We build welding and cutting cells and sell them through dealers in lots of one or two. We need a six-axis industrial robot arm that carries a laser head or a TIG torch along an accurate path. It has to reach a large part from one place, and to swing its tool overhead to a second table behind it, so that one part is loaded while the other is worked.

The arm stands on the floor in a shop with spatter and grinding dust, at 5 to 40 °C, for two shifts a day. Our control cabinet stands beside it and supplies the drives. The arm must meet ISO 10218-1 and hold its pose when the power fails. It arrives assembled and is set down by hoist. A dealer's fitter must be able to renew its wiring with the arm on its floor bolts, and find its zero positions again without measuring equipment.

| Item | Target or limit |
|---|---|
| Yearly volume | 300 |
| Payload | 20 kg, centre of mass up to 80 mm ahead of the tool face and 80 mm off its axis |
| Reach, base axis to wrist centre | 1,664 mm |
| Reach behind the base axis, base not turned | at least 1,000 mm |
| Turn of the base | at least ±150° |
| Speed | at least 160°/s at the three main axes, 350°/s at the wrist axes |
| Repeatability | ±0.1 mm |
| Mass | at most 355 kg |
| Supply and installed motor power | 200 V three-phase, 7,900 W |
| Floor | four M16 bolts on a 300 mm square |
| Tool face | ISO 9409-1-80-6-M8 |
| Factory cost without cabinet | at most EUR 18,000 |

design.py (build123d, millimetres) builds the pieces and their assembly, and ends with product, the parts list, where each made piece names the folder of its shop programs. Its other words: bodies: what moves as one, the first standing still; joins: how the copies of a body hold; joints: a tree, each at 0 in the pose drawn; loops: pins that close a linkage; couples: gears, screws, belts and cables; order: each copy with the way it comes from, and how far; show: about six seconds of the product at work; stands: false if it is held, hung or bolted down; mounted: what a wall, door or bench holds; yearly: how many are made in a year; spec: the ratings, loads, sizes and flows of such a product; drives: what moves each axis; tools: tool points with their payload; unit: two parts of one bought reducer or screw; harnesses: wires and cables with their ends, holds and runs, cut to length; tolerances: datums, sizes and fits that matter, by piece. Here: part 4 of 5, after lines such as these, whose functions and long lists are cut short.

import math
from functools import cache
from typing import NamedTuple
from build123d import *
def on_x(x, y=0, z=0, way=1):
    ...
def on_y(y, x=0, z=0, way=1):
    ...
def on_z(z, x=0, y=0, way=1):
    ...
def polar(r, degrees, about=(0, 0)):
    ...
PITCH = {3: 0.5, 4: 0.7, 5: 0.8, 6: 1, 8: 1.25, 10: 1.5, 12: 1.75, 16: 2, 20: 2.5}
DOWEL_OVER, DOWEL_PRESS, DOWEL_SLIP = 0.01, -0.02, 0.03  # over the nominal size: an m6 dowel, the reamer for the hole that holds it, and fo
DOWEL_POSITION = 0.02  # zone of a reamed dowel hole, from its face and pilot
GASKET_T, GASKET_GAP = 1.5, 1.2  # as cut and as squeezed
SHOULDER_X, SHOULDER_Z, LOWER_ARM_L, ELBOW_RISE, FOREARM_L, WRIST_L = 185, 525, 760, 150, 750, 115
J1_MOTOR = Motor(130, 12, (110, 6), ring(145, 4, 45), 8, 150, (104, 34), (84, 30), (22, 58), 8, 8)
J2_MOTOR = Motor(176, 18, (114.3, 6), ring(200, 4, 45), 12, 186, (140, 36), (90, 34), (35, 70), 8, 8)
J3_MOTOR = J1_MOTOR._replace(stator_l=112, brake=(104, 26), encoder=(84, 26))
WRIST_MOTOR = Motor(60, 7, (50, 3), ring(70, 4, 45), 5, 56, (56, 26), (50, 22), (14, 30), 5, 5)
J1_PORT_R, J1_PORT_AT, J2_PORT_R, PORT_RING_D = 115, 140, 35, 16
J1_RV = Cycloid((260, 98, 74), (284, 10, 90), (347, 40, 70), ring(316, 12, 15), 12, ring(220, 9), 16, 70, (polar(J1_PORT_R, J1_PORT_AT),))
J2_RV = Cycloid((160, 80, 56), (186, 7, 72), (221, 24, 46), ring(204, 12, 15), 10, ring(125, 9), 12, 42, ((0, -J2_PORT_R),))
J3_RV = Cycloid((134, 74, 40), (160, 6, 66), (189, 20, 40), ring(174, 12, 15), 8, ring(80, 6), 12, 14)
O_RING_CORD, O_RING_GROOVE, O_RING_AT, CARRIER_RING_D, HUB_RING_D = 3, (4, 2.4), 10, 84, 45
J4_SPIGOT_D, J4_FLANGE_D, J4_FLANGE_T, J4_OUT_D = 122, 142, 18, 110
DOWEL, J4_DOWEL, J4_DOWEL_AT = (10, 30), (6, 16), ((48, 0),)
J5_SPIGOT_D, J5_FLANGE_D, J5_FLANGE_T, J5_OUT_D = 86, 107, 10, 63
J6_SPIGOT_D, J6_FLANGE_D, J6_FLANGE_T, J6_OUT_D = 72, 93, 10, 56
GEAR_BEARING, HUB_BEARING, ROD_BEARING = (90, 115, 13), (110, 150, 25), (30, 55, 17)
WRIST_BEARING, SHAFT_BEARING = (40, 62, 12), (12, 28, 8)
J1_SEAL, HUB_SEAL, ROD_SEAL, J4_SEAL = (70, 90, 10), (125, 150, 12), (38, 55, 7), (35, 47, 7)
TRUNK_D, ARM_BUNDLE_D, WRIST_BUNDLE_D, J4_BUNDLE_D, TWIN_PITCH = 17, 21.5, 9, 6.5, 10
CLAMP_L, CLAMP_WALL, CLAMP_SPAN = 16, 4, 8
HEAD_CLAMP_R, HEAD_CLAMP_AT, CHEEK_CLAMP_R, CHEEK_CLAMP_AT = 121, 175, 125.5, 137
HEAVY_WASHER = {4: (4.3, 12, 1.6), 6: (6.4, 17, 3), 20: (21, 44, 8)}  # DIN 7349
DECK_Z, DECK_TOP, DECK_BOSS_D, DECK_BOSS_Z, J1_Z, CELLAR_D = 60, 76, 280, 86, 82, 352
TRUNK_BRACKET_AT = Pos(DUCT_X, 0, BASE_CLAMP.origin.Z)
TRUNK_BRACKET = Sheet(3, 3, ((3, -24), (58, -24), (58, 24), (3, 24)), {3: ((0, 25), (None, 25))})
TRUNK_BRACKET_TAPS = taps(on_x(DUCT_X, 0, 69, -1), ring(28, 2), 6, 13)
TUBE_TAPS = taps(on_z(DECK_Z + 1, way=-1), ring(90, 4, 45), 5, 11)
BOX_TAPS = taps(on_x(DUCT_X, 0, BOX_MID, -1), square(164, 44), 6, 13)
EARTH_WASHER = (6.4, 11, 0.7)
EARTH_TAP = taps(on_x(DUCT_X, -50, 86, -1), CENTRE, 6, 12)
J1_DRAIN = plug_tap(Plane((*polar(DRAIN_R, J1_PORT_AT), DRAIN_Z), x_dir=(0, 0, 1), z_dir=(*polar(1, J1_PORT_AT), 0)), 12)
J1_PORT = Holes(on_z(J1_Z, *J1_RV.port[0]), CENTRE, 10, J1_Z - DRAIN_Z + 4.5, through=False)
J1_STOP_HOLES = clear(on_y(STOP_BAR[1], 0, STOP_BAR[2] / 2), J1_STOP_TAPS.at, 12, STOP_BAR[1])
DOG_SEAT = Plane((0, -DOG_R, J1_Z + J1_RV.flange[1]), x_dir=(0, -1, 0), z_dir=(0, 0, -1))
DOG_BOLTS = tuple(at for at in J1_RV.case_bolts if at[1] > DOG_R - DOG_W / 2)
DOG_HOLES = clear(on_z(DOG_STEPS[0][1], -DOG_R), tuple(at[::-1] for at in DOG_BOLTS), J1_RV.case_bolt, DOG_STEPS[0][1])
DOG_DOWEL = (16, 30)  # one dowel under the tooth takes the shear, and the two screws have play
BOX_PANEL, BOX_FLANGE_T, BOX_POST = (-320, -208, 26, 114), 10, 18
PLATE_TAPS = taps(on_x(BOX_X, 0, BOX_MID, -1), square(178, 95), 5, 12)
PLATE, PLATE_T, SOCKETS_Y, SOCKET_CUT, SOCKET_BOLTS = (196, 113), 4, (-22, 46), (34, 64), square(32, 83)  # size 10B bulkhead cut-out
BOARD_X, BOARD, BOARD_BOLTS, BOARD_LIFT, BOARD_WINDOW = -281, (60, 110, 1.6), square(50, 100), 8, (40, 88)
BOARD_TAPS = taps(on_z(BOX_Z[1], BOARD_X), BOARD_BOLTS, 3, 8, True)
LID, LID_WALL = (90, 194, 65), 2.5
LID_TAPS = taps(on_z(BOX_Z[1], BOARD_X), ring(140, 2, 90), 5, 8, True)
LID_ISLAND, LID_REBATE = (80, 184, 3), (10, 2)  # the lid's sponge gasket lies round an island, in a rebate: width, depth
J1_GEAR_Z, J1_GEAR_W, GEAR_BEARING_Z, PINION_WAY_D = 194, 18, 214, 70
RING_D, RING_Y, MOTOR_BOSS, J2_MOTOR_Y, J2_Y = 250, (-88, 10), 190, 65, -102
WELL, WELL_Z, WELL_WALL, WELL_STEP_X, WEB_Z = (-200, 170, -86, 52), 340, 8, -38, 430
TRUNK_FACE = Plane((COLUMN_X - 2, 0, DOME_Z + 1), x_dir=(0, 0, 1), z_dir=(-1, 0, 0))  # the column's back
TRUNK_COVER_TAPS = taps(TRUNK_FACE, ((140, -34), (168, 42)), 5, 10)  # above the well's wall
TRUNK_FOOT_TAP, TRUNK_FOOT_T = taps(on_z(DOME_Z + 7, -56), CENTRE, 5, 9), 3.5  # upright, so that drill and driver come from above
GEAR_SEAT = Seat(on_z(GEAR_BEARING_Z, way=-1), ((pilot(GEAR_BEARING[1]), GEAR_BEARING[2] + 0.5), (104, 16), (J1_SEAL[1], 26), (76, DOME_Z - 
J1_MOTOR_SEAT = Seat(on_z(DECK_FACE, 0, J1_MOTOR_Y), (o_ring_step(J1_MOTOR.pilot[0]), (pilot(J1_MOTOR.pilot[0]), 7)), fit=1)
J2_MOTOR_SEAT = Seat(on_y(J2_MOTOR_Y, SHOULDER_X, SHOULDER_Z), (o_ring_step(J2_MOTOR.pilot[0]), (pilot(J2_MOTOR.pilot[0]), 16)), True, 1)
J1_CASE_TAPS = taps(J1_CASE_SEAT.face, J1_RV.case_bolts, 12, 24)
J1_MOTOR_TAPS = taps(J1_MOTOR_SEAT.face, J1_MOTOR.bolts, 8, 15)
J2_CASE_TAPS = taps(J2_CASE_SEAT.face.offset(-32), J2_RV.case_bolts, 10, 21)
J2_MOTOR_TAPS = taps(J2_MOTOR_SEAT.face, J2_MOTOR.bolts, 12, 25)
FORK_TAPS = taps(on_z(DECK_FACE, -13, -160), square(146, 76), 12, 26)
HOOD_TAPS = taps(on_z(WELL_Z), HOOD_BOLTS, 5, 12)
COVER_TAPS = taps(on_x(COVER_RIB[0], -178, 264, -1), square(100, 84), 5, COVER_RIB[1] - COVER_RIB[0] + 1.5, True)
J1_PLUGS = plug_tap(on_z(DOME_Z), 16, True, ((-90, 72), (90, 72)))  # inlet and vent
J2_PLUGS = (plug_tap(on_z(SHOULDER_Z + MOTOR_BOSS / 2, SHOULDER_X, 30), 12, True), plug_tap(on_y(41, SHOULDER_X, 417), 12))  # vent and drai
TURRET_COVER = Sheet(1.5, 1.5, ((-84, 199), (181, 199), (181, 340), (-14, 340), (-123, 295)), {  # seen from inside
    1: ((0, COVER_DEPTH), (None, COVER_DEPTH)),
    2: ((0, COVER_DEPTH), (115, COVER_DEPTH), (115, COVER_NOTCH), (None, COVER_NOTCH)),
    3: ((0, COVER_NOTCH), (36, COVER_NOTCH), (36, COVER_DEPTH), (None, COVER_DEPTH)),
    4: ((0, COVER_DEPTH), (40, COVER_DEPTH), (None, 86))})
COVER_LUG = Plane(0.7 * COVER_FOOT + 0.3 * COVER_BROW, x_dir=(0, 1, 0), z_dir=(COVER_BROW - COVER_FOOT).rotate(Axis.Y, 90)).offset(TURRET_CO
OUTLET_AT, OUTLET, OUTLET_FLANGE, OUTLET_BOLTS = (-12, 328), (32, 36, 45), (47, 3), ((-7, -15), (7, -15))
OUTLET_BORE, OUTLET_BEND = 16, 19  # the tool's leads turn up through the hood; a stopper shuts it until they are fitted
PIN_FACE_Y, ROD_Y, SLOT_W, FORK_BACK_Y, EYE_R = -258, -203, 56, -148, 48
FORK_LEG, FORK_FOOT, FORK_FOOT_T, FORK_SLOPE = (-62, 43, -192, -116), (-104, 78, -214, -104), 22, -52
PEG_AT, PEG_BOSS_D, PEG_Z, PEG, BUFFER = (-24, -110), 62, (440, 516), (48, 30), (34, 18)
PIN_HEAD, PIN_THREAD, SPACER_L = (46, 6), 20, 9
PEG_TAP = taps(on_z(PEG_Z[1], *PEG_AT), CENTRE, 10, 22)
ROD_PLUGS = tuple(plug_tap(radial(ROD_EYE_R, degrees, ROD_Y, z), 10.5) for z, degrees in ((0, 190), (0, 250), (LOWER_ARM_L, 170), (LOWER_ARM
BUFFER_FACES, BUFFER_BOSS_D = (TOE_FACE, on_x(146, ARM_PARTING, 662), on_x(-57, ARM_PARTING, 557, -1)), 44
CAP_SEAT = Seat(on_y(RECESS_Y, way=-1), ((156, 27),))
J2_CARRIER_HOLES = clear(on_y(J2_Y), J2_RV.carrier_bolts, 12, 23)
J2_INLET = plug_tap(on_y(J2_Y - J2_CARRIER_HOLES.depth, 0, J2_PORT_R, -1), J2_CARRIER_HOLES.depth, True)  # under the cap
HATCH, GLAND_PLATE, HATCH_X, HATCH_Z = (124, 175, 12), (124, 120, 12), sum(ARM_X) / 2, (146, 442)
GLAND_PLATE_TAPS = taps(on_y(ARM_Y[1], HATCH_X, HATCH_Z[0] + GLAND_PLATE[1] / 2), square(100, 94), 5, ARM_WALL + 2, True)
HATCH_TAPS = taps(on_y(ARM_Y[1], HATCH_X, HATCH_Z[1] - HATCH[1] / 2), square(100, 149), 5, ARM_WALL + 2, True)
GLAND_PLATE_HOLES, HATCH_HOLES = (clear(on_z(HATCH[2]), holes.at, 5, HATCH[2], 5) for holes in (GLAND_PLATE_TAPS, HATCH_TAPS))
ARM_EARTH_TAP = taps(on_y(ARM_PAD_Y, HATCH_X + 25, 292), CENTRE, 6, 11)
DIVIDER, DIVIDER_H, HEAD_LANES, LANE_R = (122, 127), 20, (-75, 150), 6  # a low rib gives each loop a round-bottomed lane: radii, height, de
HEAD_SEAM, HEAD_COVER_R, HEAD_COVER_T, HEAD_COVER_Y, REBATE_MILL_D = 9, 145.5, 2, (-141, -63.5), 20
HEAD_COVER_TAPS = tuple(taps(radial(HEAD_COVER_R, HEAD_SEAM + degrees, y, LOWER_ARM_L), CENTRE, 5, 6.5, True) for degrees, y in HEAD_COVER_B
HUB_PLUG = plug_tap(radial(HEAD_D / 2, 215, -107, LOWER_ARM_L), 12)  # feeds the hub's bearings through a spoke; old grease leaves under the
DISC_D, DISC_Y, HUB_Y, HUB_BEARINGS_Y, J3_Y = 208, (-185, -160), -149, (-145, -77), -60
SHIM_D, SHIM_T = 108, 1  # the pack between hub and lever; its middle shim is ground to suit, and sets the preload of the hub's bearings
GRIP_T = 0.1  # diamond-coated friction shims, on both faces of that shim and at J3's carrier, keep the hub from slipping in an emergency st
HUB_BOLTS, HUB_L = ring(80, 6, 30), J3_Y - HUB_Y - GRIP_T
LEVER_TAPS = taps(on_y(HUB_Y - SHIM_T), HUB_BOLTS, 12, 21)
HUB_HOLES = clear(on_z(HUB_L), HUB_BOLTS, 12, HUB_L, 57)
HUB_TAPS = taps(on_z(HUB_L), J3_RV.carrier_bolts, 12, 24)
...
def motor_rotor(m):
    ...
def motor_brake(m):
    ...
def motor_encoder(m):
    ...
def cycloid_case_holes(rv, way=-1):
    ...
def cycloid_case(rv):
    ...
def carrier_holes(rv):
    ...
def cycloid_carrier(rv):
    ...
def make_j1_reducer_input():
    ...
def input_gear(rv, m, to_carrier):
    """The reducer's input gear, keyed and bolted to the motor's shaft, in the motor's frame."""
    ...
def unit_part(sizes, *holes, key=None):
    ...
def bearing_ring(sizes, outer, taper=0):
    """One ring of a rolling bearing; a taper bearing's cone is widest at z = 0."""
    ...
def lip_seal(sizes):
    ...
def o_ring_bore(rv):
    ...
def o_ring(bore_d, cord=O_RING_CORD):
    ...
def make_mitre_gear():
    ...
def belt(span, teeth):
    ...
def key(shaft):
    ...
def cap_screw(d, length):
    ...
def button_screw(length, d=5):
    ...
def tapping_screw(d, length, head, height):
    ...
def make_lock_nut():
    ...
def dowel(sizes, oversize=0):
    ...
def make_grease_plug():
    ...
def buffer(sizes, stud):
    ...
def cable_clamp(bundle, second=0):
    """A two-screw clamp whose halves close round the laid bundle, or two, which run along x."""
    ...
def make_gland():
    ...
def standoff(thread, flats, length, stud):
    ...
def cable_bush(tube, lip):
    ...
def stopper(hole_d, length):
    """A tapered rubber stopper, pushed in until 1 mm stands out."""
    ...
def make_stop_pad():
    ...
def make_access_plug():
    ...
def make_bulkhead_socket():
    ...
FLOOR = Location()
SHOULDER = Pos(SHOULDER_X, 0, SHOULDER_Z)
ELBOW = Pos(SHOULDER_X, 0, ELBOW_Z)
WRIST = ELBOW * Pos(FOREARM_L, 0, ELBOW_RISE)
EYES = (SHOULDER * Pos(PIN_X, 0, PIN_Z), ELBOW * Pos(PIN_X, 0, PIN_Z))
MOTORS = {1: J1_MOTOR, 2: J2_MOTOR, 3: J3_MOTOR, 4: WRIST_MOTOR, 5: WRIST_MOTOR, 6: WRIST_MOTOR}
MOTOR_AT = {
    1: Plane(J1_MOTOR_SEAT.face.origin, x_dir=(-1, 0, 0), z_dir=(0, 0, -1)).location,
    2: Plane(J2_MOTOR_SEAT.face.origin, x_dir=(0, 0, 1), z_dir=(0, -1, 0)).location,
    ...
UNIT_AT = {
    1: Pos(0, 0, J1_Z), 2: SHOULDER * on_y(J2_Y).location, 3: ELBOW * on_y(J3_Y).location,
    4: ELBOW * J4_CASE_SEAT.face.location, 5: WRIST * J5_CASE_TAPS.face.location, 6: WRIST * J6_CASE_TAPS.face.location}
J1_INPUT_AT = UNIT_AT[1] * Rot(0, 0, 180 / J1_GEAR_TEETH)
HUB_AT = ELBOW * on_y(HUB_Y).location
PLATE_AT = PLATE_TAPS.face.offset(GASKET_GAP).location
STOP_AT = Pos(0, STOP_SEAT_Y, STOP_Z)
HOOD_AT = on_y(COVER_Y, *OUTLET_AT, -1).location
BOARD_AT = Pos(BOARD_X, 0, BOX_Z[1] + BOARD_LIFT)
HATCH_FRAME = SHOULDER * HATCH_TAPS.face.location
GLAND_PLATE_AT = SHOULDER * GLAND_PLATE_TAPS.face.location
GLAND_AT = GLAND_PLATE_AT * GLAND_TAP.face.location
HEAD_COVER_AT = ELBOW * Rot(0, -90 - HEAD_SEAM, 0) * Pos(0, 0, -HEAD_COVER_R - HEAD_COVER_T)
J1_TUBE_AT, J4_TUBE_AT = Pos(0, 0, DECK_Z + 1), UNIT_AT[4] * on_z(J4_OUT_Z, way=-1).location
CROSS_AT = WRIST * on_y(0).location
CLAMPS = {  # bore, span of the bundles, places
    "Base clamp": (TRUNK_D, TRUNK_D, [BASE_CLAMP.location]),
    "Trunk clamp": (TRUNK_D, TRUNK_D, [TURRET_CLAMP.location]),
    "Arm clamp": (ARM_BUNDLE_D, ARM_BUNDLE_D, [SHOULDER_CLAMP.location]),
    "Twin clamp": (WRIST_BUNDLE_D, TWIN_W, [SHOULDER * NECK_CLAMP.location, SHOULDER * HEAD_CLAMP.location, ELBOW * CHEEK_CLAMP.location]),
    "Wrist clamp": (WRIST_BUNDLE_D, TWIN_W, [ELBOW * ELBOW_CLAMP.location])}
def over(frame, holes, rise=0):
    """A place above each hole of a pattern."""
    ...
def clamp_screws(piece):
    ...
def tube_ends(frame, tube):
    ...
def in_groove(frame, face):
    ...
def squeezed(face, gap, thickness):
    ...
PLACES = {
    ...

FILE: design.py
    "J4 tube bush": tube_ends(J4_TUBE_AT, J4_TUBE),
    "Cover post": over(ELBOW, POST_TAPS),
    "Head cover screw": [place for tap in HEAD_COVER_TAPS for place in over(SHOULDER, tap, HEAD_COVER_T)],
    "J4 output washer": over(UNIT_AT[4], J4_OUT_TAPS, J4_OUT_HOLES.depth),
    "Motor plate washer": [place for holes in MOTOR_PLATE_TAPS.values() for place in over(WRIST, holes, MOTOR_PLATE[2])],
    "Arm buffer": [SHOULDER * face.location for face in BUFFER_FACES],
    "Grease plug": [place for frame, plugs in ((FLOOR, (J1_PLUGS, *J2_PLUGS)), (ELBOW, ELBOW_PLUGS), (WRIST, WRIST_PLUGS), (FLOOR, (J1_DRAIN,)),
                                               (SHOULDER, (J2_INLET, HUB_PLUG)), (EYES[0], ROD_PLUGS)) for plug in plugs for place in over(frame, plug, -1)],
    "Bulkhead socket": [PLATE_AT * Pos(y, 0, PLATE_T) for y in SOCKETS_Y],
    "Standoff": over(FLOOR, BOARD_TAPS),
    **{piece: frames for piece, (_, _, frames) in CLAMPS.items()},
    "Earth lock washer": over(FLOOR, EARTH_TAP) + over(SHOULDER, ARM_EARTH_TAP),
    "Carrier O-ring": [in_groove(FLOOR, on_z(J1_Z)), in_groove(SHOULDER, J2_CARRIER_HOLES.face)],
    "Motor O-ring": [in_groove(FLOOR, J1_MOTOR_SEAT.face), in_groove(ELBOW, J3_RING_SEAT.face)],
    "Motor plate": [MOTOR_AT[k] * on_z(MOTOR_PLATE[2], way=-1).location for k in (5, 6)],
    "Motor pulley": [MOTOR_AT[k] * Pos(0, 0, WRIST_MOTOR.shoulder) for k in (5, 6)],
    "Small pulley rim": [MOTOR_AT[k] * Pos(0, 0, PULLEY_Y[2] - WELL_FLOOR) for k in (5, 6)] + [CROSS_AT * Pos(0, 0, PULLEY_Y[2])],
    "Mitre gear": [CROSS_AT, WRIST * on_x(0).location * Rot(0, 0, 180 / BEVEL_TEETH)],
    "Mitre washer": [WRIST * face.location for face in (on_y(BEVEL_FRONT, way=-1), on_x(BEVEL_FRONT, way=-1))],
    "Outlet screw": over(COVER_FRAME.location, OUTLET_HOLES)}

SCREWS = {  # ISO 4762: thread, length, places. Class 12.9; all but the earth and board screws are set with a sealing thread locker, which isn't listed
    "J1 carrier screw": (16, 45, over(UNIT_AT[1], carrier_holes(J1_RV), J1_Z - DECK_Z - 1)),
    "Tube screw": (5, 12, over(FLOOR, TUBE_TAPS, J1_TUBE_HOLES.depth)),
    "Box screw": (6, 20, over(FLOOR, BOX_TAPS, BOX_FLANGE_T)),
    "Plate screw": (5, 16, over(FLOOR, PLATE_TAPS, GASKET_GAP + PLATE_T)),
    "Socket screw": (4, 8, over(PLATE_AT, SOCKET_TAPS, 4)),
    "Board screw": (3, 6, over(FLOOR, BOARD_TAPS, BOARD_LIFT + BOARD[2])),
    "Lid screw": (5, 10, over(FLOOR, LID_TAPS, LID_WALL)),
    "Earth screw": (6, 10, over(FLOOR, EARTH_TAP, EARTH_WASHER[2] + 1) + over(SHOULDER, ARM_EARTH_TAP, EARTH_WASHER[2] + 1)),
    "Base clamp screw": (4, 30, clamp_screws("Base clamp")),
    "Trunk bracket screw": (6, 12, over(FLOOR, TRUNK_BRACKET_TAPS, TRUNK_BRACKET.t)),
    "Trunk clamp screw": (4, 35, clamp_screws("Trunk clamp")),
    "Arm clamp screw": (4, 40, clamp_screws("Arm clamp")),
    "Twin clamp screw": (4, 25, clamp_screws("Twin clamp")[:4]),
    "Mouth cap screw": (4, 30, [place * Pos(0, 0, MOUTH_CAP_T) for place in clamp_screws("Twin clamp")[4:]]),
    "Wrist clamp screw": (4, 25, clamp_screws("Wrist clamp")),
    "J1 case screw": (12, 50, over(FLOOR, J1_CASE_TAPS._replace(at=[at for at in J1_RV.case_bolts if at not in DOG_BOLTS]), cycloid_case_holes(J1_RV).depth)),
    "Stop dog screw": (12, 60, over(DOG_SEAT.location, DOG_HOLES)),
    "J1 stop screw": (12, 60, over(STOP_AT, J1_STOP_HOLES)),
    "J1 gear screw": (8, 25, over(J1_INPUT_AT, J1_INPUT_TAPS, J1_GEAR_W - J1_GEAR_HOLES.sink[1])),
    "J1 motor screw": (8, 25, over(FLOOR, J1_MOTOR_TAPS, J1_MOTOR.flange_t)),
    "J1 pinion screw": (8, 20, over(MOTOR_AT[1], rotor_tap(J1_MOTOR), 5)),
    "J2 case screw": (10, 40, over(FLOOR, J2_CASE_TAPS, cycloid_case_holes(J2_RV).depth)),
    "J2 carrier screw": (12, 45, over(UNIT_AT[2], carrier_holes(J2_RV), J2_CARRIER_HOLES.depth)),
    "J2 motor screw": (12, 40, over(FLOOR, J2_MOTOR_TAPS, J2_MOTOR.flange_t)),
    "J2 input screw": (8, 70, over(MOTOR_AT[2], rotor_tap(J2_MOTOR), J2_MOTOR_Y - J2_Y - J2_RV.input_from - J2_MOTOR.shaft[1])),
    "Fork screw": (12, 45, over(FLOOR, FORK_TAPS, FORK_FOOT_T)),
    "Hood screw": (5, 12, over(FLOOR, HOOD_TAPS, LID_WALL)),
    "Turret cover screw": (5, 10, over(FLOOR, COVER_TAPS, TURRET_COVER.t)),
    "Hatch screw": (5, 16, [place for holes in (GLAND_PLATE_TAPS, HATCH_TAPS) for place in over(SHOULDER, holes, HATCH[2] - HATCH_HOLES.sink[1])]),
    "Trunk cover screw": (5, 10, over(FLOOR, TRUNK_COVER_TAPS, LID_WALL) + over(FLOOR, TRUNK_FOOT_TAP, TRUNK_FOOT_T)),
    "J4 cover screw": (5, 10, over(ELBOW, POST_TAPS, POST_L + LID_WALL)),
    "Barrel cover screw": (4, 10, over(WRIST, HAND_TAPS, HAND_COVER_T)),
    "Hub screw": (12, 50, over(ELBOW, LEVER_TAPS, SHIM_T + HUB_L - HUB_HOLES.sink[1])),
    "J3 carrier screw": (12, 80, over(HUB_AT, HUB_TAPS, GRIP_T + J3_RV.carrier[1] - carrier_holes(J3_RV).sink[1])),
    "J3 case screw": (8, 40, over(ELBOW, J3_CASE_TAPS, cycloid_case_holes(J3_RV).depth)),
    "J3 motor screw": (8, 25, over(ELBOW, J3_MOTOR_TAPS, J3_MOTOR.flange_t)),
    "J3 input screw": (8, 40, over(MOTOR_AT[3], rotor_tap(J3_MOTOR), J3_MOTOR_Y - J3_Y - J3_RV.input_from - J3_MOTOR.shaft[1])),
    "Bracket screw": (6, 16, over(ELBOW, BRACKET_TAPS, TOP_BRACKET.t)),
    "J4 case screw": (5, 30, over(ELBOW, J4_CASE_TAPS, J4_FLANGE_T)),
    "J4 gear screw": (4, 16, over(UNIT_AT[4], J4_INPUT_TAPS, J4_GEAR_W - J4_GEAR_HOLES.sink[1])),

    "J4 tube screw": (3, 8, over(UNIT_AT[4], J4_TUBE_TAPS, J4_TUBE_HOLES.depth - J4_TUBE_HOLES.sink[1])),
    "J4 motor screw": (5, 16, over(ELBOW, J4_MOTOR_TAPS, WRIST_MOTOR.flange_t)),
    "J4 output screw": (6, 25, over(UNIT_AT[4], J4_OUT_TAPS, J4_OUT_HOLES.depth + HEAVY_WASHER[6][2])),
    "J4 pinion screw": (5, 12, over(MOTOR_AT[4], rotor_tap(WRIST_MOTOR), 3)),
    "Rotor screw": (5, 16, [place for k in (5, 6) for place in over(MOTOR_AT[k], rotor_tap(WRIST_MOTOR), 3 + RIM_WASHER_T)]),
    "Wrist motor screw": (5, 12, [place for frame in PLACES["Motor plate"] for place in over(frame, WRIST_MOTOR_TAPS, WRIST_MOTOR.flange_t)]),
    "Motor plate screw": (4, 14, [place * Pos(0, 0, HEAVY_WASHER[4][2]) for place in PLACES["Motor plate washer"]]),
    "Pulley screw": (5, 12, over(UNIT_AT[5], J5_INPUT_TAP, 1 + RIM_WASHER_T) + over(CROSS_AT, CROSS_SHAFT_TAPS[1], 1 + RIM_WASHER_T)),
    "Side cover screw": (4, 30, [place for holes in SIDE_TAPS.values() for place in over(WRIST, holes, SIDE_HOLES.depth - SIDE_HOLES.sink[1])]),
    "J5 case screw": (5, 16, over(WRIST, J5_CASE_TAPS, J5_FLANGE_T - J5_CASE_HOLES.sink[1])),
    "J5 output screw": (6, 16, over(UNIT_AT[5], J5_OUT_TAPS, J5_OUT_HOLES.depth + THRUST_RING[2])),
    "Journal screw": (4, 12, over(WRIST, JOURNAL_TAPS, JOURNAL_HOLES.depth)),
    "Mitre screw": (4, 10, over(CROSS_AT, CROSS_SHAFT_TAPS[0], 2.6) + over(UNIT_AT[6], J6_INPUT_TAP, 2.6)),
    "J6 case screw": (4, 20, over(WRIST, J6_CASE_TAPS, J6_FLANGE_T)),
    "Flange screw": (5, 16, over(UNIT_AT[6], J6_OUT_TAPS, FLANGE_HOLES.depth - FLANGE_HOLES.sink[1]))}
BUTTON_HEADS = ("J1 pinion screw", "J4 pinion screw", "Rotor screw", "Pulley screw")  # ISO 7380 instead, to turn clear of J1's reducer and the cast walls
PLACES.update({name: places for name, (_, _, places) in SCREWS.items()})


def placed(name, piece):
    return [place * piece for place in PLACES[name]]


def screws(name):
    d, length, _ = SCREWS[name]
    return placed(name, button_screw(length, d) if name in BUTTON_HEADS else cap_screw(d, length))


if __name__ == "__main__":
    assembly = Compound(children=[
        FLOOR * make_base(),  # Base-1
        FLOOR * make_connector_box(),  # Connector box-1
        PLATE_AT * make_socket_plate(),  # Socket plate-1
        squeezed(BOX_TAPS.face, GASKET_GAP, GASKET_T) * make_box_gasket(),  # Box gasket-1
        squeezed(PLATE_TAPS.face, GASKET_GAP, GASKET_T) * make_plate_gasket(),  # Plate gasket-1
        LID_TAPS.face.offset(-LID_REBATE[1]).location * make_lid_gasket(),  # Lid gasket-1
        TRUNK_BRACKET_AT * make_trunk_bracket(),  # Trunk bracket-1
        *placed("Bulkhead socket", make_bulkhead_socket()),  # Bulkhead socket
        *placed("Standoff", standoff(3, 5.5, BOARD_LIFT, 6)),  # Standoff
        BOARD_AT * make_battery_board(),  # Battery board-1
        LID_TAPS.face.location * make_battery_lid(),  # Battery lid-1
        J1_TUBE_AT * make_j1_cable_tube(),  # J1 cable tube-1
        *placed("Tube bush", cable_bush(J1_TUBE, 5)),  # Tube bush
        in_groove(FLOOR, J1_PORT.face) * o_ring(PORT_RING_D),  # Port O-ring-1
        DOG_SEAT.location * make_stop_dog(),  # Stop dog-1
        *placed("Dog dowel", dowel(DOG_DOWEL, DOWEL_OVER)),  # Dog dowel
        STOP_AT * make_j1_stop(),  # J1 stop-1
        *placed("Stop pad", make_stop_pad()),  # Stop pad
        in_groove(FLOOR, TUBE_TAPS.face) * o_ring(J1_SEAL[0]),  # Tube O-ring-1
        *placed("Carrier O-ring", o_ring(CARRIER_RING_D)),  # Carrier O-ring
        *placed("Motor O-ring", o_ring(J1_MOTOR.pilot[0])),  # Motor O-ring
        in_groove(FLOOR, J2_MOTOR_SEAT.face) * o_ring(math.ceil(J2_MOTOR.pilot[0])),  # J2 motor O-ring-1
        in_groove(HUB_AT, HUB_TAPS.face) * o_ring(HUB_RING_D),  # Hub O-ring-1
        *placed("Bolt O-ring", o_ring(*BOLT_RING)),  # Bolt O-ring
        *placed("Earth lock washer", washer(*EARTH_WASHER)),  # Earth lock washer
        UNIT_AT[1] * cycloid_carrier(J1_RV),  # J1 reducer carrier-1
        UNIT_AT[1] * cycloid_case(J1_RV),  # J1 reducer case-1
        J1_INPUT_AT * make_j1_reducer_input(),  # J1 reducer input-1
        UNIT_AT[1] * Pos(0, 0, J1_RV.flange[2] + O_RING_AT) * o_ring(o_ring_bore(J1_RV)),  # J1 O-ring-1
        J1_INPUT_AT * J1_INPUT_TAPS.face.location * make_j1_gear(),  # J1 gear-1
        Pos(0, 0, GEAR_BEARING_Z) * bearing_ring(GEAR_BEARING, False),  # Gear bearing inner-1
        Pos(0, 0, GEAR_BEARING_Z) * bearing_ring(GEAR_BEARING, True),  # Gear bearing outer-1
        GEAR_SEAT.face.offset(-GEAR_SEAT.steps[2][1]).location * lip_seal(J1_SEAL),  # J1 seal-1
        FLOOR * make_turret(),  # Turret-1
        MOTOR_AT[1] * motor_stator(J1_MOTOR),  # J1 motor stator-1
        MOTOR_AT[1] * motor_rotor(J1_MOTOR),  # J1 motor rotor-1
        MOTOR_AT[1] * motor_brake(J1_MOTOR),  # J1 motor brake-1
        MOTOR_AT[1] * motor_encoder(J1_MOTOR),  # J1 motor encoder-1
        MOTOR_AT[1] * Pos(0, 0, J1_MOTOR.shoulder) * make_j1_pinion(),  # J1 pinion-1
        MOTOR_AT[1] * Pos(0, 0, J1_MOTOR.shaft[1] + 2) * washer(9, 28, 3),  # J1 pinion washer-1
        COVER_FRAME.location * make_turret_cover(),  # Turret cover-1
        COVER_LUG.offset(TURRET_COVER.t).location * button_screw(10),  # Cover lug screw-1
        HOOD_AT * make_outlet_hood(),  # Outlet hood-1
        HOOD_AT * on_y(OUTLET[2] / 2, 0, OUTLET_BEND).location * stopper(OUTLET_BORE, 4),  # Outlet stopper-1
        Pos(0, 0, WELL_Z) * make_cable_hood(),  # Cable hood-1
        TRUNK_FACE.location * make_trunk_cover(),  # Trunk cover-1
        FLOOR * make_rod_fork(),  # Rod fork-1
        PEG_TAP.face.location * buffer(PEG, PEG_TAP.d),  # Fork buffer-1
        UNIT_AT[2] * cycloid_carrier(J2_RV),  # J2 reducer carrier-1
        UNIT_AT[2] * cycloid_case(J2_RV),  # J2 reducer case-1
        MOTOR_AT[2] * input_gear(J2_RV, J2_MOTOR, J2_MOTOR_Y - J2_Y),  # J2 reducer input-1
        UNIT_AT[2] * Pos(0, 0, J2_RV.flange[2] + O_RING_AT) * o_ring(o_ring_bore(J2_RV)),  # J2 O-ring-1
        MOTOR_AT[2] * motor_stator(J2_MOTOR),  # J2 motor stator-1
        MOTOR_AT[2] * motor_rotor(J2_MOTOR),  # J2 motor rotor-1
        MOTOR_AT[2] * motor_brake(J2_MOTOR),  # J2 motor brake-1
        MOTOR_AT[2] * motor_encoder(J2_MOTOR),  # J2 motor encoder-1
        SHOULDER * make_lower_arm(),  # Lower arm-1
        SHOULDER * CAP_SEAT.face.location * make_shoulder_cap(),  # Shoulder cap-1
        HATCH_FRAME * make_arm_hatch(),  # Arm hatch-1
        GLAND_PLATE_AT * make_gland_plate(),  # Gland plate-1
        HEAD_COVER_AT * make_head_cover(),  # Head cover-1
        *placed("Head cover screw", button_screw(8)),  # Head cover screw
        *placed("Arm buffer", buffer(BUFFER, 8)),  # Arm buffer
        GLAND_AT * make_gland(),  # Gland-1
        EYES[0] * make_rod(),  # Rod-1
        EYES[0] * on_y(PIN_FACE_Y).location * make_lower_pin(),  # Lower pin-1
        EYES[1] * on_y(PIN_FACE_Y).location * make_upper_pin(),  # Upper pin-1
        EYES[0] * on_y(PIN_FACE_Y + UPPER_GRIP - SPACER_L).location * make_pin_sleeve(),  # Pin sleeve-1
        *placed("Pin spacer", make_pin_spacer()),  # Pin spacer
        *placed("Cone spacer", make_cone_spacer()),  # Cone spacer
        *placed("Pin washer", washer(*HEAVY_WASHER[PIN_THREAD])),  # Pin washer
        *placed("Pin nut", make_lock_nut()),  # Pin nut
        *placed("Rod bearing cone", bearing_ring(ROD_BEARING, False, 1.5)),  # Rod bearing cone
        *placed("Rod bearing cup", bearing_ring(ROD_BEARING, True, 1.5)),  # Rod bearing cup
        *placed("Rod seal", lip_seal(ROD_SEAL)),  # Rod seal
        ELBOW * make_lever(),  # Lever-1
        HUB_AT * make_elbow_hub(),  # Elbow hub-1
        HUB_AT * Pos(0, 0, GRIP_T - SHIM_T) * make_hub_shim(),  # Hub shim-1
        *placed("Lever friction shim", lever_shim(GRIP_T)),  # Lever friction shim
        HUB_AT * Pos(0, 0, HUB_L) * carrier_friction_shim(),  # Carrier friction shim-1
        *placed("Hub bearing cone", bearing_ring(HUB_BEARING, False, 3)),  # Hub bearing cone
        *placed("Hub bearing cup", bearing_ring(HUB_BEARING, True, 3)),  # Hub bearing cup
        *placed("Hub seal", lip_seal(HUB_SEAL)),  # Hub seal
        *placed("Dowel", dowel(DOWEL)),  # Dowel
        *placed("Hub dowel", dowel(DOWEL, DOWEL_OVER)),  # Hub dowel
        UNIT_AT[3] * cycloid_carrier(J3_RV),  # J3 reducer carrier-1
        UNIT_AT[3] * cycloid_case(J3_RV),  # J3 reducer case-1
        MOTOR_AT[3] * input_gear(J3_RV, J3_MOTOR, J3_MOTOR_Y - J3_Y),  # J3 reducer input-1
        UNIT_AT[3] * Pos(0, 0, J3_RV.flange[2] + O_RING_AT) * o_ring(o_ring_bore(J3_RV)),  # J3 O-ring-1
        MOTOR_AT[3] * motor_stator(J3_MOTOR),  # J3 motor stator-1
        MOTOR_AT[3] * motor_rotor(J3_MOTOR),  # J3 motor rotor-1
        MOTOR_AT[3] * motor_brake(J3_MOTOR),  # J3 motor brake-1
        MOTOR_AT[3] * motor_encoder(J3_MOTOR),  # J3 motor encoder-1
        ELBOW * make_elbow_housing(),  # Elbow housing-1
        ELBOW * J3_CASE_SEAT.face.location * make_head_felt(),  # Head felt-1
        ELBOW * make_mouth_cap(),  # Mouth cap-1
        *placed("Cheek stopper", stopper(DRIVER_HOLES.d, 10)),  # Cheek stopper
        ELBOW * on_y(BRACKET_Y).location * make_top_bracket(),  # Top bracket-1
        *placed("Cover post", standoff(5, 8, POST_L, 8)),  # Cover post
        ELBOW * J4_COVER_FRAME.location * make_j4_motor_cover(),  # J4 motor cover-1
        *placed("Wrist motor stator", motor_stator(WRIST_MOTOR)),  # Wrist motor stator
        *placed("Wrist motor rotor", motor_rotor(WRIST_MOTOR)),  # Wrist motor rotor
        *placed("Wrist motor brake", motor_brake(WRIST_MOTOR)),  # Wrist motor brake
        *placed("Wrist motor encoder", motor_encoder(WRIST_MOTOR)),  # Wrist motor encoder
        MOTOR_AT[4] * Pos(0, 0, WRIST_MOTOR.shoulder) * make_j4_pinion(),  # J4 pinion-1
        MOTOR_AT[4] * Pos(0, 0, WRIST_MOTOR.shaft[1] + 1) * washer(5.5, 18, 2),  # J4 pinion washer-1
        UNIT_AT[4] * Pos(0, 0, J4_GEAR_Z - J4_GEAR_W) * Rot(0, 0, 90) * make_j4_gear(),  # J4 gear-1
        UNIT_AT[4] * unit_part(J4_CASE, J4_CASE_HOLES),  # J4 circular spline-1
        UNIT_AT[4] * unit_part(J4_OUTPUT, J4_OUT_TAPS, J4_TUBE_TAPS, J4_DOWEL_SEAT),  # J4 flexspline-1
        UNIT_AT[4] * unit_part(J4_INPUT, J4_INPUT_TAPS),  # J4 wave generator-1
        J4_TUBE_AT * make_j4_cable_tube(),  # J4 cable tube-1
        UNIT_AT[4] * Pos(0, 0, J4_TUBE_Z - J4_TUBE_RING_SEAT[1] / 2) * o_ring(*J4_TUBE_RING),  # J4 tube O-ring-1
        *placed("J4 tube bush", cable_bush(J4_TUBE, 3)),  # J4 tube bush
        *placed("J4 dowel", dowel(J4_DOWEL)),  # J4 dowel
        *placed("J4 output washer", washer(*HEAVY_WASHER[6])),  # J4 output washer
        ELBOW * on_x(J4_X[0] + 3, 0, ELBOW_RISE).location * lip_seal(J4_SEAL),  # J4 seal-1
        WRIST * make_forearm(),  # Forearm-1
        WRIST * on_x(GAP_X, way=-1).location * make_access_plug(),  # Access plug-1
        WRIST * HAND_TAPS.face.location * make_barrel_cover(),  # Barrel cover-1
        WRIST * SIDE_TAPS[-1].face.location * make_j5_cover(),  # J5 cover-1
        WRIST * SIDE_TAPS[1].face.location * make_j6_cover(),  # J6 cover-1
        *placed("Motor plate", make_motor_plate()),  # Motor plate
        *placed("Motor plate washer", washer(*HEAVY_WASHER[4])),  # Motor plate washer
        *placed("Motor pulley", make_motor_pulley()),  # Motor pulley
        *placed("Small pulley rim", make_small_pulley_rim()),  # Small pulley rim
        WRIST * on_y(-JOURNAL_Y[1], way=-1).location * make_wrist_pulley(),  # Wrist pulley-1
        WRIST * on_y(-PULLEY_Y[2], way=-1).location * make_large_pulley_rim(),  # Large pulley rim-1
        CROSS_AT * Pos(0, 0, JOURNAL_Y[1]) * make_shaft_pulley(),  # Shaft pulley-1
        WRIST * on_y(-BELT_Y, way=-1).location * belt(-MOTOR_X[-1], LARGE_TEETH),  # J5 belt-1
        WRIST * on_y(BELT_Y).location * belt(-MOTOR_X[1], SMALL_TEETH),  # J6 belt-1
        UNIT_AT[5] * unit_part(J5_CASE, J5_CASE_HOLES),  # J5 circular spline-1
        UNIT_AT[5] * unit_part(J5_OUTPUT, J5_OUT_TAPS),  # J5 flexspline-1
        UNIT_AT[5] * unit_part(J5_INPUT, J5_INPUT_TAP, key=(SHAFT_BEARING[0], J5_HUB_Z + 2, J5_TIP_Z - 2)),  # J5 wave generator-1
        WRIST * make_wrist_body(),  # Wrist body-1
        WRIST * J5_OUT_HOLES.face.location * make_thrust_ring(),  # Thrust ring-1
        CROSS_AT * Pos(0, 0, WRIST_Y - WRIST_BEARING[2]) * bearing_ring(WRIST_BEARING, False),  # Wrist bearing inner-1
        CROSS_AT * Pos(0, 0, WRIST_Y - WRIST_BEARING[2]) * bearing_ring(WRIST_BEARING, True),  # Wrist bearing outer-1
        CROSS_AT * make_wrist_journal(),  # Wrist journal-1
        CROSS_AT * make_cross_shaft(),  # Cross shaft-1
        CROSS_AT * Pos(0, 0, CROSS_SHAFT_KEYS[0][1]) * key(BEVEL_BORE),  # Mitre key-1
        CROSS_AT * Pos(0, 0, CROSS_SHAFT_KEYS[1][1]) * key(SHAFT_BEARING[0]),  # Pulley key-1
        *placed("Shaft bearing inner", bearing_ring(SHAFT_BEARING, False)),  # Shaft bearing inner
        *placed("Shaft bearing outer", bearing_ring(SHAFT_BEARING, True)),  # Shaft bearing outer
        *placed("Mitre gear", make_mitre_gear()),  # Mitre gear
        *placed("Mitre washer", washer(4.3, 12, 1.6)),  # Mitre washer
        UNIT_AT[6] * unit_part(J6_CASE, J6_CASE_HOLES),  # J6 circular spline-1
        UNIT_AT[6] * unit_part(J6_OUTPUT, J6_OUT_TAPS),  # J6 flexspline-1
        UNIT_AT[6] * Rot(0, 0, 180 / BEVEL_TEETH) * unit_part(J6_INPUT, J6_INPUT_TAP, key=(BEVEL_BORE, J6_TIP_Z + 2, J6_HUB_Z - 2)),  # J6 wave generator-1
        UNIT_AT[6] * J6_OUT_TAPS.face.location * make_tool_flange(),  # Tool flange-1
        *placed("Grease plug", make_grease_plug()),  # Grease plug
        *placed("Base clamp", cable_clamp(TRUNK_D)),  # Base clamp
        *placed("Trunk clamp", cable_clamp(TRUNK_D)),  # Trunk clamp
        *placed("Arm clamp", cable_clamp(ARM_BUNDLE_D)),  # Arm clamp
        *placed("Twin clamp", cable_clamp(WRIST_BUNDLE_D, WRIST_BUNDLE_D)),  # Twin clamp
        *placed("Wrist clamp", cable_clamp(WRIST_BUNDLE_D, J4_BUNDLE_D)),  # Wrist clamp
        *placed("Outlet screw", tapping_screw(4.2, 13, 8, 3.5)),  # Outlet screw
        *screws("J1 carrier screw"),  # J1 carrier screw
        *screws("Tube screw"),  # Tube screw
        *screws("Box screw"),  # Box screw
        *screws("Plate screw"),  # Plate screw
        *screws("Socket screw"),  # Socket screw
        *screws("Board screw"),  # Board screw
        *screws("Lid screw"),  # Lid screw
        *screws("Earth screw"),  # Earth screw
        *screws("Trunk clamp screw"),  # Trunk clamp screw
        *screws("Base clamp screw"),  # Base clamp screw
        *screws("Trunk bracket screw"),  # Trunk bracket screw
        *screws("Mouth cap screw"),  # Mouth cap screw
        *screws("J1 stop screw"),  # J1 stop screw
        *screws("Arm clamp screw"),  # Arm clamp screw
        *screws("Twin clamp screw"),  # Twin clamp screw
        *screws("Wrist clamp screw"),  # Wrist clamp screw
        *screws("Stop dog screw"),  # Stop dog screw
        *screws("Trunk cover screw"),  # Trunk cover screw
        *screws("J4 cover screw"),  # J4 cover screw
        *screws("Barrel cover screw"),  # Barrel cover screw
        *screws("J1 case screw"),  # J1 case screw
        *screws("J1 gear screw"),  # J1 gear screw
        *screws("J1 motor screw"),  # J1 motor screw
        *screws("J1 pinion screw"),  # J1 pinion screw
        *screws("J2 case screw"),  # J2 case screw
        *screws("J2 carrier screw"),  # J2 carrier screw
        *screws("J2 motor screw"),  # J2 motor screw
        *screws("J2 input screw"),  # J2 input screw
        *screws("Fork screw"),  # Fork screw
        *screws("Hood screw"),  # Hood screw
        *screws("Turret cover screw"),  # Turret cover screw
        *screws("Hatch screw"),  # Hatch screw
        *screws("Hub screw"),  # Hub screw
        *screws("J3 carrier screw"),  # J3 carrier screw
        *screws("J3 case screw"),  # J3 case screw
        *screws("J3 motor screw"),  # J3 motor screw
        *screws("J3 input screw"),  # J3 input screw
        *screws("Bracket screw"),  # Bracket screw
        *screws("J4 case screw"),  # J4 case screw
        *screws("J4 gear screw"),  # J4 gear screw
        *screws("J4 tube screw"),  # J4 tube screw
        *screws("J4 motor screw"),  # J4 motor screw
        *screws("J4 output screw"),  # J4 output screw
        *screws("J4 pinion screw"),  # J4 pinion screw
        *screws("Rotor screw"),  # Rotor screw
        *screws("Wrist motor screw"),  # Wrist motor screw
        *screws("Motor plate screw"),  # Motor plate screw
        *screws("Pulley screw"),  # Pulley screw
        *screws("Side cover screw"),  # Side cover screw
        *screws("J5 case screw"),  # J5 case screw
        *screws("J5 output screw"),  # J5 output screw
        *screws("Journal screw"),  # Journal screw
        *screws("Mitre screw"),  # Mitre screw
        *screws("J6 case screw"),  # J6 case screw
        *screws("Flange screw"),  # Flange screw
    ])


# ======== The product

def every(*names):
    """The copies of these pieces; a name that has its number stands for itself."""
    return [copy for name in names for copy in ([name] if name.rpartition("-")[2].isdigit() else [f"{name}-{k + 1}" for k in range(len(PLACES.get(name, [0])))])]


def some(name, first, last):
    return [f"{name}-{k}" for k in range(first, last + 1)]


def xyz(place):
    return [round(v, 3) for v in getattr(place, "position", place)]


def axis_of(place, which="z_dir"):
    return [round(v, 5) for v in getattr(Plane(place), which)]


def made(material, finish, *names):
    return {name: {"folder": name.lower().replace(" ", "_"), "material": material, "finish": finish} for name in names}


def bought(name, finish, material, grams, *tapped):
    piece = {"bought": name, "finish": finish, "material": material, "grams": grams}
    threads = [{"male": False, "d": holes.d, "pitch": holes.pitch, "from": xyz(place), "to": xyz(place * Pos(0, 0, -holes.depth))}
               for holes in tapped for place in over(FLOOR, holes)]
    return {**piece, "threads": threads} if threads else piece

def with_stud(piece, d, length, pitch=0):
    stud = {"male": True, "d": d, "pitch": pitch or PITCH[d], "from": [0, 0, 0], "to": [0, 0, -length]}
    return {**piece, "threads": piece.get("threads", []) + [stud]}


def servo(piece, m, rating, grams):
    name = f"AC servo motor 200 V {rating}, {m.frame} mm flange, with 24 V brake and absolute encoder"
    return {f"{piece} stator": bought(name, BLACK, "steel", grams[0]), f"{piece} rotor": bought(name, "steel", "steel", grams[1], rotor_tap(m)),
            f"{piece} brake": bought(name, BLACK, "steel", grams[2]), f"{piece} encoder": bought(name, BLACK, "aluminium", grams[3])}


def nitrile_ring(bore_d, cord=O_RING_CORD):
    return {"bought": f"ORING {math.ceil(bore_d)}x{cord}", "material": "rubber NBR"}


def cycloid(axis, rv, name, grams, *input_taps):
    carrier_taps = [carrier_holes(rv)] if carrier_holes(rv).kind == "tap" else []
    return {f"{axis} reducer carrier": bought(name, "steel", "steel", grams[0], *carrier_taps), f"{axis} reducer case": bought(name, "blackened steel", "steel", grams[1]),
            f"{axis} reducer input": bought(name, "steel", "steel", grams[2], *input_taps),
            f"{axis} O-ring": nitrile_ring(o_ring_bore(rv))}


def strain_wave(axis, name, grams, input_taps, *output_taps):
    return {f"{axis} circular spline": bought(name, "blackened steel", "steel", grams[0]), f"{axis} flexspline": bought(name, "steel", "steel", grams[1], *output_taps),
            f"{axis} wave generator": bought(name, "steel", "steel", grams[2], input_taps)}


def bearing(piece, rings, name, sizes, grams):
    return {f"{piece} {part}": bought(f"{name} ({' x '.join(map(str, sizes))})", "steel", "bearing steel 100Cr6", grams / 2) for part in rings}


def seal(sizes, grams):
    return bought(f"rotary shaft lip seal DIN 3760 A {' x '.join(map(str, sizes))} NBR", "black rubber", "rubber NBR", grams)


def hinge(name, on, moves, place, axis=None, span=None):
    joint = {"name": name, "type": "hinge", "on": on, "moves": moves, "at": xyz(place), "axis": axis or axis_of(place)}
    return {**joint, "range": span} if span else joint


def put(way, travel, *names):
    return {"put": list(names) if names[0].startswith("@") else every(*names), "from": way, "travel": travel}


def lead_in(path, *names):
    return {"put": every(*names), "path": path}


def drive_in(name, first=1, last=None, travel=None):
    """Puts in screws, plugs or studs along their own axis."""
    return put(axis_of(PLACES[name][first - 1]), travel or SCREWS[name][1] + 2, *some(name, first, last or len(PLACES[name])))


def plug_in(*numbers):
    return [drive_in("Grease plug", k, k, 12) for k in numbers]


def close_clamp(piece, k):
    return put(axis_of(PLACES[piece][k - 1]), 30, f"{piece}-{k}"), drive_in(f"{piece} screw", 2 * k - 1, 2 * k)


def group(name, *steps):
    return {"group": name, "steps": [{"put": every(*steps[0])}, *steps[1:]]}


def motor_parts(piece, k=1, parts=("stator", "rotor", "brake", "encoder")):
    return [f"{piece} {part}-{k}" for part in parts]


def motor_frame(piece, k=1):
    return motor_parts(piece, k, ("stator", "brake", "encoder"))


def reducer_parts(axis):
    return [f"{axis} reducer {part}" for part in ("carrier", "case", "input")]


def wave_parts(axis):
    return [f"{axis} {part}" for part in ("circular spline", "flexspline", "wave generator")]


def rings(piece, *numbers, parts=("cone", "cup")):
    return [f"{piece} {part}-{k}" for k in numbers for part in parts]


def dowelled(datums, *patterns):
    """Tolerances of a piece whose dowel holes are placed from a face and a pilot."""
    return {"general": "ISO 2768-mK", "datums": [xyz(point) for point in datums],
            "features": [{"at": xyz(place), "position": DOWEL_POSITION} for holes in patterns for place in over(FLOOR, holes, -holes.depth / 2)]}


def pressed(host, *names):
    return [[copy, host, "press"] for copy in every(*names)]


WHITE, BLACK = "#f1f3ee paint", "#1c1c1c paint"
FRONT, REAR, FAR, NEAR, ABOVE, BELOW = [1, 0, 0], [-1, 0, 0], [0, 1, 0], [0, -1, 0], [0, 0, 1], [0, 0, -1]
BALL_RINGS = ("inner", "outer")

# Supply, all from the cabinet through the two bulkhead sockets (amplifiers, contactors and the stop circuit stay there):
#   three-phase 200 V from each axis's amplifier to its motor: J1 12 A and J2 14 A on the 16 A contacts, J3 8 A and J4 to J6 2.2 A each on the 10 A ones;
#   24 V from each brake output, 0.3 to 1 A, on two more wires: the stop circuit cuts it, and the springs apply the brake;
#   5 V, 0.6 A, and six serial pairs to the battery board, and from there in three screened, twisted pairs to each encoder;
#   3.6 V from the board's lithium thionyl cell, 3.3 V behind its diode and resistor, keeps the encoders' turns count;
#   each screen (FG) has a pin of its own in every plug, from the encoder's case to the board's earthed posts and on to the cabinet;
#   protective earth from the socket's leading earth terminal to a screw on the base and one in the lower arm, and with its phases to each motor's frame.
# The Arm harness ends in four plug pairs behind the arm's hatch; the Elbow harness (J3, J4) and the Wrist harness (J5, J6) go on from there, and each is renewed alone.
# Outside the castings and covers all single wires lie in a conduit or a closed sleeve. Where they twist they lie loose, so that each twists by itself:
#   290 degrees a metre along J1 and 470 along J4. The thickest, the 4.4 mm encoder cable, is bought in a torsion grade for this.
POWER = {1: (2.5, 12, 0.8), 2: (2.5, 14, 1), 3: (1, 8, 0.8), 4: (0.5, 2.2, 0.3), 5: (0.5, 2.2, 0.3), 6: (0.5, 2.2, 0.3)}  # mm2, motor A, brake A
MOTOR_NAMES = {1: ("J1 motor", 1), 2: ("J2 motor", 1), 3: ("J3 motor", 1), 4: ("Wrist motor", 1), 5: ("Wrist motor", 2), 6: ("Wrist motor", 3)}
SECTIONS = {"Elbow": (3, 4), "Wrist": (5, 6)}
PLUG_PAIRS = {("Elbow", "power"): ("Mini-Fit 2x6", -30, -158.5), ("Elbow", "signal"): ("Micro-Fit 2x7", -15, -161),
              ("Wrist", "signal"): ("Micro-Fit 2x7", -2, -161), ("Wrist", "power"): ("Micro-Fit 2x6", 11, -162.5)}  # housing, and its place on the arm's inner wall
ROLLING_LOOP = ((150, -134), (120, -136), (90, -136), (60, -136), (38, -135), (23, -121), (16, -90), (23, -59), (38, -45), (60, -45), (90, -45), (112, -45))  # angle, y
TIE_Z = TIE_BAR_TOP + WRIST_BUNDLE_D / 2
ANGLED = {"m1": ABOVE, "e1": ABOVE, "m2": NEAR, "m3": NEAR, "e3": NEAR}


def pins(end, first, count):
    return [f"{end}.{first + k}" for k in range(count)]


def socket_pins(k):
    """J1's and J2's phases and earths fill the module of eight 16 A contacts."""
    return pins("main", 4 * k - 3, 4) + pins("power", 2 * k - 1, 2) if k <= 2 else pins("power", 6 * k - 13, 6)


def motor_ends(*axes):
    ends = {}
    for k in axes:
        stator, _, _, encoder = motor_parts(*MOTOR_NAMES[k])
        plugs = ("Micro-Fit 2x3", "JST PA 7") if k > 3 else ("M23 6", "M12 8")
        for name, copy, plug, mouth in zip((f"m{k}", f"e{k}"), (stator, encoder), plugs, motor_sockets(MOTORS[k])):
            ends[name] = {"on": copy, "by": plug, "at": xyz(MOTOR_AT[k] * mouth.location), "out": axis_of(MOTOR_AT[k] * mouth.location),
                          "row": axis_of(MOTOR_AT[k], "z_dir" if k > 3 else "x_dir"), "keyed": "by length and axis number", **({"exit": ANGLED[name]} if name in ANGLED else {})}
    return ends


def motor_wires(k, source, target):
    size, amps, brake = POWER[k]
    cores = [(f"U{k}", size, "black", amps), (f"V{k}", size, "brown", amps), (f"W{k}", size, "grey", amps), ("PE", size, "green-yellow", 0),
             (f"BRAKE{k}", 0.25, "red", brake), (f"BRAKE{k}_0V", 0.25, "blue", brake)]
    return [[net, start, end, f"{mm2} mm2 PTFE flex 600 V {colour}", a] for (net, mm2, colour, a), start, end in zip(cores, source, target)]


def encoder_cable(k, source, slot, target, target_slot=0):
    """Slots count the cables that share a housing."""
    cores = [("+5V_ENC", "red", 0.1), ("GND", "black", 0.1), (f"SD{k}_P", "blue", 0.02), (f"SD{k}_N", "white", 0.02), ("VBAT", "orange", 0.0001), ("GND", "brown", 0.0001),
             ("FG", "screen", 0)]
    return {"kind": "3x2x0.08 screened robot cable", "from": source, "to": target,
            "cores": [[net, str(len(cores) * slot + pin), str(len(cores) * target_slot + pin), colour, a] for pin, (net, colour, a) in enumerate(cores, 1)]}


def from_board(k, *target):
    return encoder_cable(k, "axes" if k <= 3 else "wrist", (k - 1) % 3, *target)


def covered(cover, *runs):
    return [{"via": run, "cover": cover} for run in runs]


def round_elbow(r, degrees, y):
    x, z = polar(r, degrees)
    return xyz(ELBOW * Pos(x, y, z))


def in_clamp(piece, k, side=0, after=None):
    d, _, frames = CLAMPS[piece]
    return {"by": f"{piece}-{k}", "at": xyz(frames[k - 1] * Pos(0, side * TWIN_PITCH / 2, d / 2 + CLAMP_WALL)), "along": axis_of(frames[k - 1], "x_dir"),
            "after": after or f"{piece} screw-{2 * k}"}


def behind_socket(k, contacts, amps, up=0):
    return {"on": "Socket plate-1", "drawn": f"Bulkhead socket-{k}", "by": f"heavy-duty {contacts}", "amps": amps, "out": FRONT, "fitted_in_place": True,
            "at": xyz(Pos(0, 0, up) * PLACES["Bulkhead socket"][k - 1] * Pos(0, 0, -SOCKET_TAIL)), "keyed": "coding pins"}


def earth_ring(k, out):
    washer_top = PLACES["Earth lock washer"][k - 1] * Pos(0, 0, EARTH_WASHER[2])
    return {"on": f"Earth screw-{k}", "by": "ring M6", "at": xyz(washer_top), "out": out, "row": axis_of(washer_top), "after": f"Earth screw-{k}"}


def plug_half(section, kind, out):
    housing, across, y = PLUG_PAIRS[section, kind]
    return {"on": "Lower arm-1", "by": housing, "at": xyz(SHOULDER * Pos(HATCH_X + across, y, 310)), "out": out, "row": FAR, "keyed": "by label"}


def upper_harness(name, side, holds, runs):
    """From its plug pairs up the neck, and round J3 in a rolling loop; side 1 lies outside side -1."""
    r, outside = HEAD_CLAMP_R + side * TWIN_PITCH / 2, CHEEK_CLAMP_R + side * TWIN_PITCH / 2
    loop = [round_elbow(sum(DIVIDER) / 2 + side * WRIST_BUNDLE_D, *point) for point in ROLLING_LOOP]
    neck = [xyz(ELBOW * Pos(HATCH_X - 10 - side * TWIN_PITCH / 2, -127, -190)), *(round_elbow(r, degrees, -125) for degrees in (245, 215))]
    turn_back = [round_elbow(outside, *point) for point in ((158, -8), (145, 22), (118, 16))]
    lengths = {1: (455, 685, 275), -1: (450, 615, 260)}[side]
    return {"name": name, "after": "Gland-1",
            "ends": {**{kind: {**plug_half(name, kind, ABOVE), "mates": f"Arm.{name.lower()}_{kind}"} for kind in ("power", "signal")}, **motor_ends(*SECTIONS[name])},
            "holds": {"neck": in_clamp("Twin clamp", 1, -side), "head": in_clamp("Twin clamp", 2, side), "cheek": in_clamp("Twin clamp", 3, side, "Mouth cap screw-2"),
                      "j4": in_clamp("Wrist clamp", 1, -side), **holds},
            "runs": [["power", 95, "neck"], ["signal", 89, "neck"],
                     *covered("grey sleeve", ["neck", lengths[0], *neck, "head", lengths[1], *loop, "cheek", lengths[2], *turn_back, "j4"]), *runs],
            "wires": [wire for slot, k in enumerate(SECTIONS[name]) for wire in motor_wires(k, pins("power", 6 * slot + 1, 6), pins(f"m{k}", 1, 6))],
            "cables": [encoder_cable(k, "signal", slot, f"e{k}") for slot, k in enumerate(SECTIONS[name])]}


HARNESSES = [
    {"name": "Arm", "after": "Earth lock washer-2",
     "ends": {"main": behind_socket(1, 8, 16, -20), "power": behind_socket(1, 34, 10), "frame": behind_socket(1, 2, 16, 24),
              "earth": earth_ring(1, FAR), "bond": earth_ring(2, BELOW),
              "axes": {"board": "Battery board-1", "ref": "J1", "keyed": "by label"}, "wrist": {"board": "Battery board-1", "ref": "J2", "keyed": "by label"},
              **motor_ends(1, 2), **{f"{section.lower()}_{kind}": plug_half(section, kind, BELOW) for section, kind in PLUG_PAIRS}},
     "holds": {"duct": {"at": [-190, 0, 35], "along": FRONT}, "base": in_clamp("Base clamp", 1, after="Trunk bracket screw-2"), "turret": in_clamp("Trunk clamp", 1),
               "motors": {"at": [0, 110, 535], "along": FAR}, "shoulder": in_clamp("Arm clamp", 1),
               "hatch": {"by": "Gland-1", "at": xyz(GLAND_AT * Pos(0, 0, 8)), "along": NEAR, "after": "Gland-1"}},
     "runs": [*covered("ties", ["main", 140, "duct"], ["power", 140, "duct"]), ["frame", 150, "duct"], ["frame", 160, [-250, -10, 88], "earth"],
              ["axes", 142, "duct"], ["wrist", 142, "duct"], ["duct", 38, "base", 585, [-60, 0, 40], [-5, 0, 110], [0, 0, 240], "turret"],
              *covered("grey sleeve", ["turret", 155, [20, 25, 530], "motors"], ["motors", 240, [-15, 220, 500], "m1"], ["motors", 125, "m2"], ["turret", 118, "shoulder"]),
              *covered("conduit 16", ["shoulder", 510, [100, 150, 680], [160, 120, 770], "hatch"]),
              ["motors", 140, "e1"], ["motors", 270, [-5, 250, 545], "e2"],
              ["hatch", 190, "bond"], *(["hatch", 180, f"{section.lower()}_{kind}"] for section, kind in PLUG_PAIRS)],
     "wires": [["PE", "frame.1", "earth.1", "2.5 mm2 green-yellow"], ["PE", "frame.2", "bond.1", "1.5 mm2 PTFE flex 600 V green-yellow"],
               *(wire for k in (1, 2) for wire in motor_wires(k, socket_pins(k), pins(f"m{k}", 1, 6))),
               *(wire for name, axes in SECTIONS.items() for slot, k in enumerate(axes) for wire in motor_wires(k, socket_pins(k), pins(f"{name.lower()}_power", 6 * slot + 1, 6)))],
     "cables": [*(from_board(k, f"e{k}") for k in (1, 2)),
                *(from_board(k, f"{name.lower()}_signal", slot) for name, axes in SECTIONS.items() for slot, k in enumerate(axes))]},
    upper_harness("Elbow", 1, {}, [*covered("grey sleeve", ["cheek", 205, "m3"]), ["cheek", 270, "e3"],
                                   ["j4", 150, [240, 18, 1448], [285, 48, 1465], "m4"], ["j4", 195, [235, 22, 1446], [250, 50, 1465], "e4"]]),
    upper_harness("Wrist", -1, {"forearm": {"tie": "Forearm-1", "at": xyz(WRIST * Pos(TIE_BAR_X, 0, TIE_Z)), "along": FRONT},
                                "fan": {"at": xyz(WRIST * Pos(TIE_BAR_X + 12, 0, TIE_Z)), "along": FRONT}},
                  [["j4", 385, "forearm", 12, "fan"], *covered("grey braid", ["fan", 185, [640, -9, 1472], "m5"], ["fan", 110, "m6"]),
                   ["fan", 190, [640, 30, 1472], "e5"], ["fan", 92, "e6"]]),
    {"name": "Signal", "after": "Gland-1",
     "ends": {"signal": behind_socket(2, 34, 10), "board": {"board": "Battery board-1", "ref": "J3"}},
     "holds": {},
     "runs": [{"via": ["signal", 105, "board"], "cover": "twisted"}],
     "wires": [[net, f"signal.{pin}", f"board.{pin}", f"AWG26 {colour}", amps] for pin, (net, colour, amps) in enumerate(
         [("+5V", "red", 0.3), ("GND", "black", 0.3)] * 2 + [(f"SD{k}_{leg}", colour, 0.02) for k in MOTORS for leg, colour in (("P", "blue"), ("N", "white"))]
         + [("FG", "grey", 0)] * 2, 1)]}]

product = {
    "name": "Six-axis industrial robot arm, 20 kg, with parallel rod",
    "yearly": 300,
    "pieces": {
        **made("ductile iron", WHITE, "Base", "Turret", "Rod fork", "Lower arm", "Rod", "Lever"),
        **made("aluminium A356", WHITE, "Elbow housing", "Forearm", "Wrist body"),  # in temper T6
        **made("aluminium A356", WHITE, "Connector box", "J5 cover", "J6 cover"),
        **made("steel DC01", WHITE, "Turret cover", "Head cover", "Barrel cover"),
        **made("mild steel S235", WHITE, "Top bracket", "Socket plate"),
        **made("rubber NBR", "black rubber", "Box gasket", "Plate gasket"),
        **made("foam", "black rubber", "Lid gasket"),
        **made("felt", "white felt", "Head felt"),
        **made("spring steel", "steel", "Hub shim", "Thrust ring"),
        **made("aluminium 6061-T6", WHITE, "Arm hatch", "Gland plate"),
        **made("ABS V0", "#f1f3ee plastic", "Battery lid", "Cable hood", "Shoulder cap", "Trunk cover", "J4 motor cover"),
        **made("PA12", WHITE, "Outlet hood", "Mouth cap"),
        **made("alloy steel 42CrMo4", "steel", "Elbow hub", "Cross shaft", "Stop dog"),
        **made("alloy steel 42CrMo4", WHITE, "Lower pin", "Upper pin"),
        **made("case-hardening steel 16MnCr5", "steel", "J1 gear", "J1 pinion", "J4 gear", "J4 pinion"),
        **made("steel C45", "steel", "J1 cable tube", "J4 cable tube", "Pin spacer", "Pin sleeve", "Cone spacer", "Wrist journal", "Tool flange"),
        **made("aluminium 7075-T6", "aluminium", "Motor pulley", "Wrist pulley", "Shaft pulley"),
        **made("mild steel S235", "zinc steel", "Motor plate", "Small pulley rim", "Large pulley rim", "Trunk bracket", "J1 stop"),
        **made("FR4", "green plastic", "Battery board"),
        # Robot servos: rated torque holds up to the rated speed, and the axes' top speeds, 3630 to 3880 rpm at J1 to J3 and 5000 at the wrist, are reached at lower torque
        **servo("J1 motor", J1_MOTOR, "2.5 kW at 2000 rpm, top speed 4500 rpm", (6000, 2800, 1400, 300)),
        **servo("J2 motor", J2_MOTOR, "3 kW at 2000 rpm, top speed 4500 rpm", (9500, 5000, 2600, 400)),
        **servo("J3 motor", J3_MOTOR, "1.5 kW at 2000 rpm, top speed 4500 rpm", (4500, 2000, 1200, 300)),
        **servo("Wrist motor", WRIST_MOTOR, "0.3 kW at 3000 rpm, top speed 6000 rpm", (750, 300, 350, 100)),
        **cycloid("J1", J1_RV, "hollow cycloidal reducer 1960 N m, 34.86:1, with main bearings, output seal and a dowel hole", (30500, 17965, 2900), J1_INPUT_TAPS),
        **cycloid("J2", J2_RV, "cycloidal reducer 1225 N m, 121:1, with main bearings, output seal and input gear", (9400, 4500, 1700)),
        **cycloid("J3", J3_RV, "cycloidal reducer 784 N m, 121:1, with main bearings, output seal and input gear", (6100, 3200, 500)),
        **strain_wave("J4", "hollow strain wave reducer size 32, 30:1, sealed, with crossed roller bearing", (1200, 1400, 500), J4_INPUT_TAPS, J4_OUT_TAPS, J4_TUBE_TAPS),
        **strain_wave("J5", "strain wave reducer size 25, 50:1, sealed, with crossed roller bearing and input shaft", (850, 500, 150), J5_INPUT_TAP, J5_OUT_TAPS),
        **strain_wave("J6", "strain wave reducer size 20, 50:1, sealed, with crossed roller bearing and input shaft", (550, 330, 120), J6_INPUT_TAP, J6_OUT_TAPS),
        **bearing("Gear bearing", BALL_RINGS, "ball bearing 6818", GEAR_BEARING, 280),
        **bearing("Wrist bearing", BALL_RINGS, "ball bearing 6908-2RS", WRIST_BEARING, 110),
        **bearing("Shaft bearing", BALL_RINGS, "ball bearing 6001-2RS C3", SHAFT_BEARING, 22),
        **bearing("Hub bearing", ("cone", "cup"), "taper roller bearing 32922", HUB_BEARING, 1250),
        **bearing("Rod bearing", ("cone", "cup"), "taper roller bearing 32006", ROD_BEARING, 170),
        "J1 seal": seal(J1_SEAL, 35), "Hub seal": seal(HUB_SEAL, 90), "Rod seal": seal(ROD_SEAL, 12), "J4 seal": seal(J4_SEAL, 8),
        "Tube O-ring": nitrile_ring(J1_SEAL[0]), "Carrier O-ring": nitrile_ring(CARRIER_RING_D), "Hub O-ring": nitrile_ring(HUB_RING_D), "Port O-ring": nitrile_ring(PORT_RING_D),
        "Motor O-ring": nitrile_ring(J1_MOTOR.pilot[0]), "J2 motor O-ring": nitrile_ring(J2_MOTOR.pilot[0]), "Bolt O-ring": nitrile_ring(*BOLT_RING),
        "J4 tube O-ring": nitrile_ring(*J4_TUBE_RING),
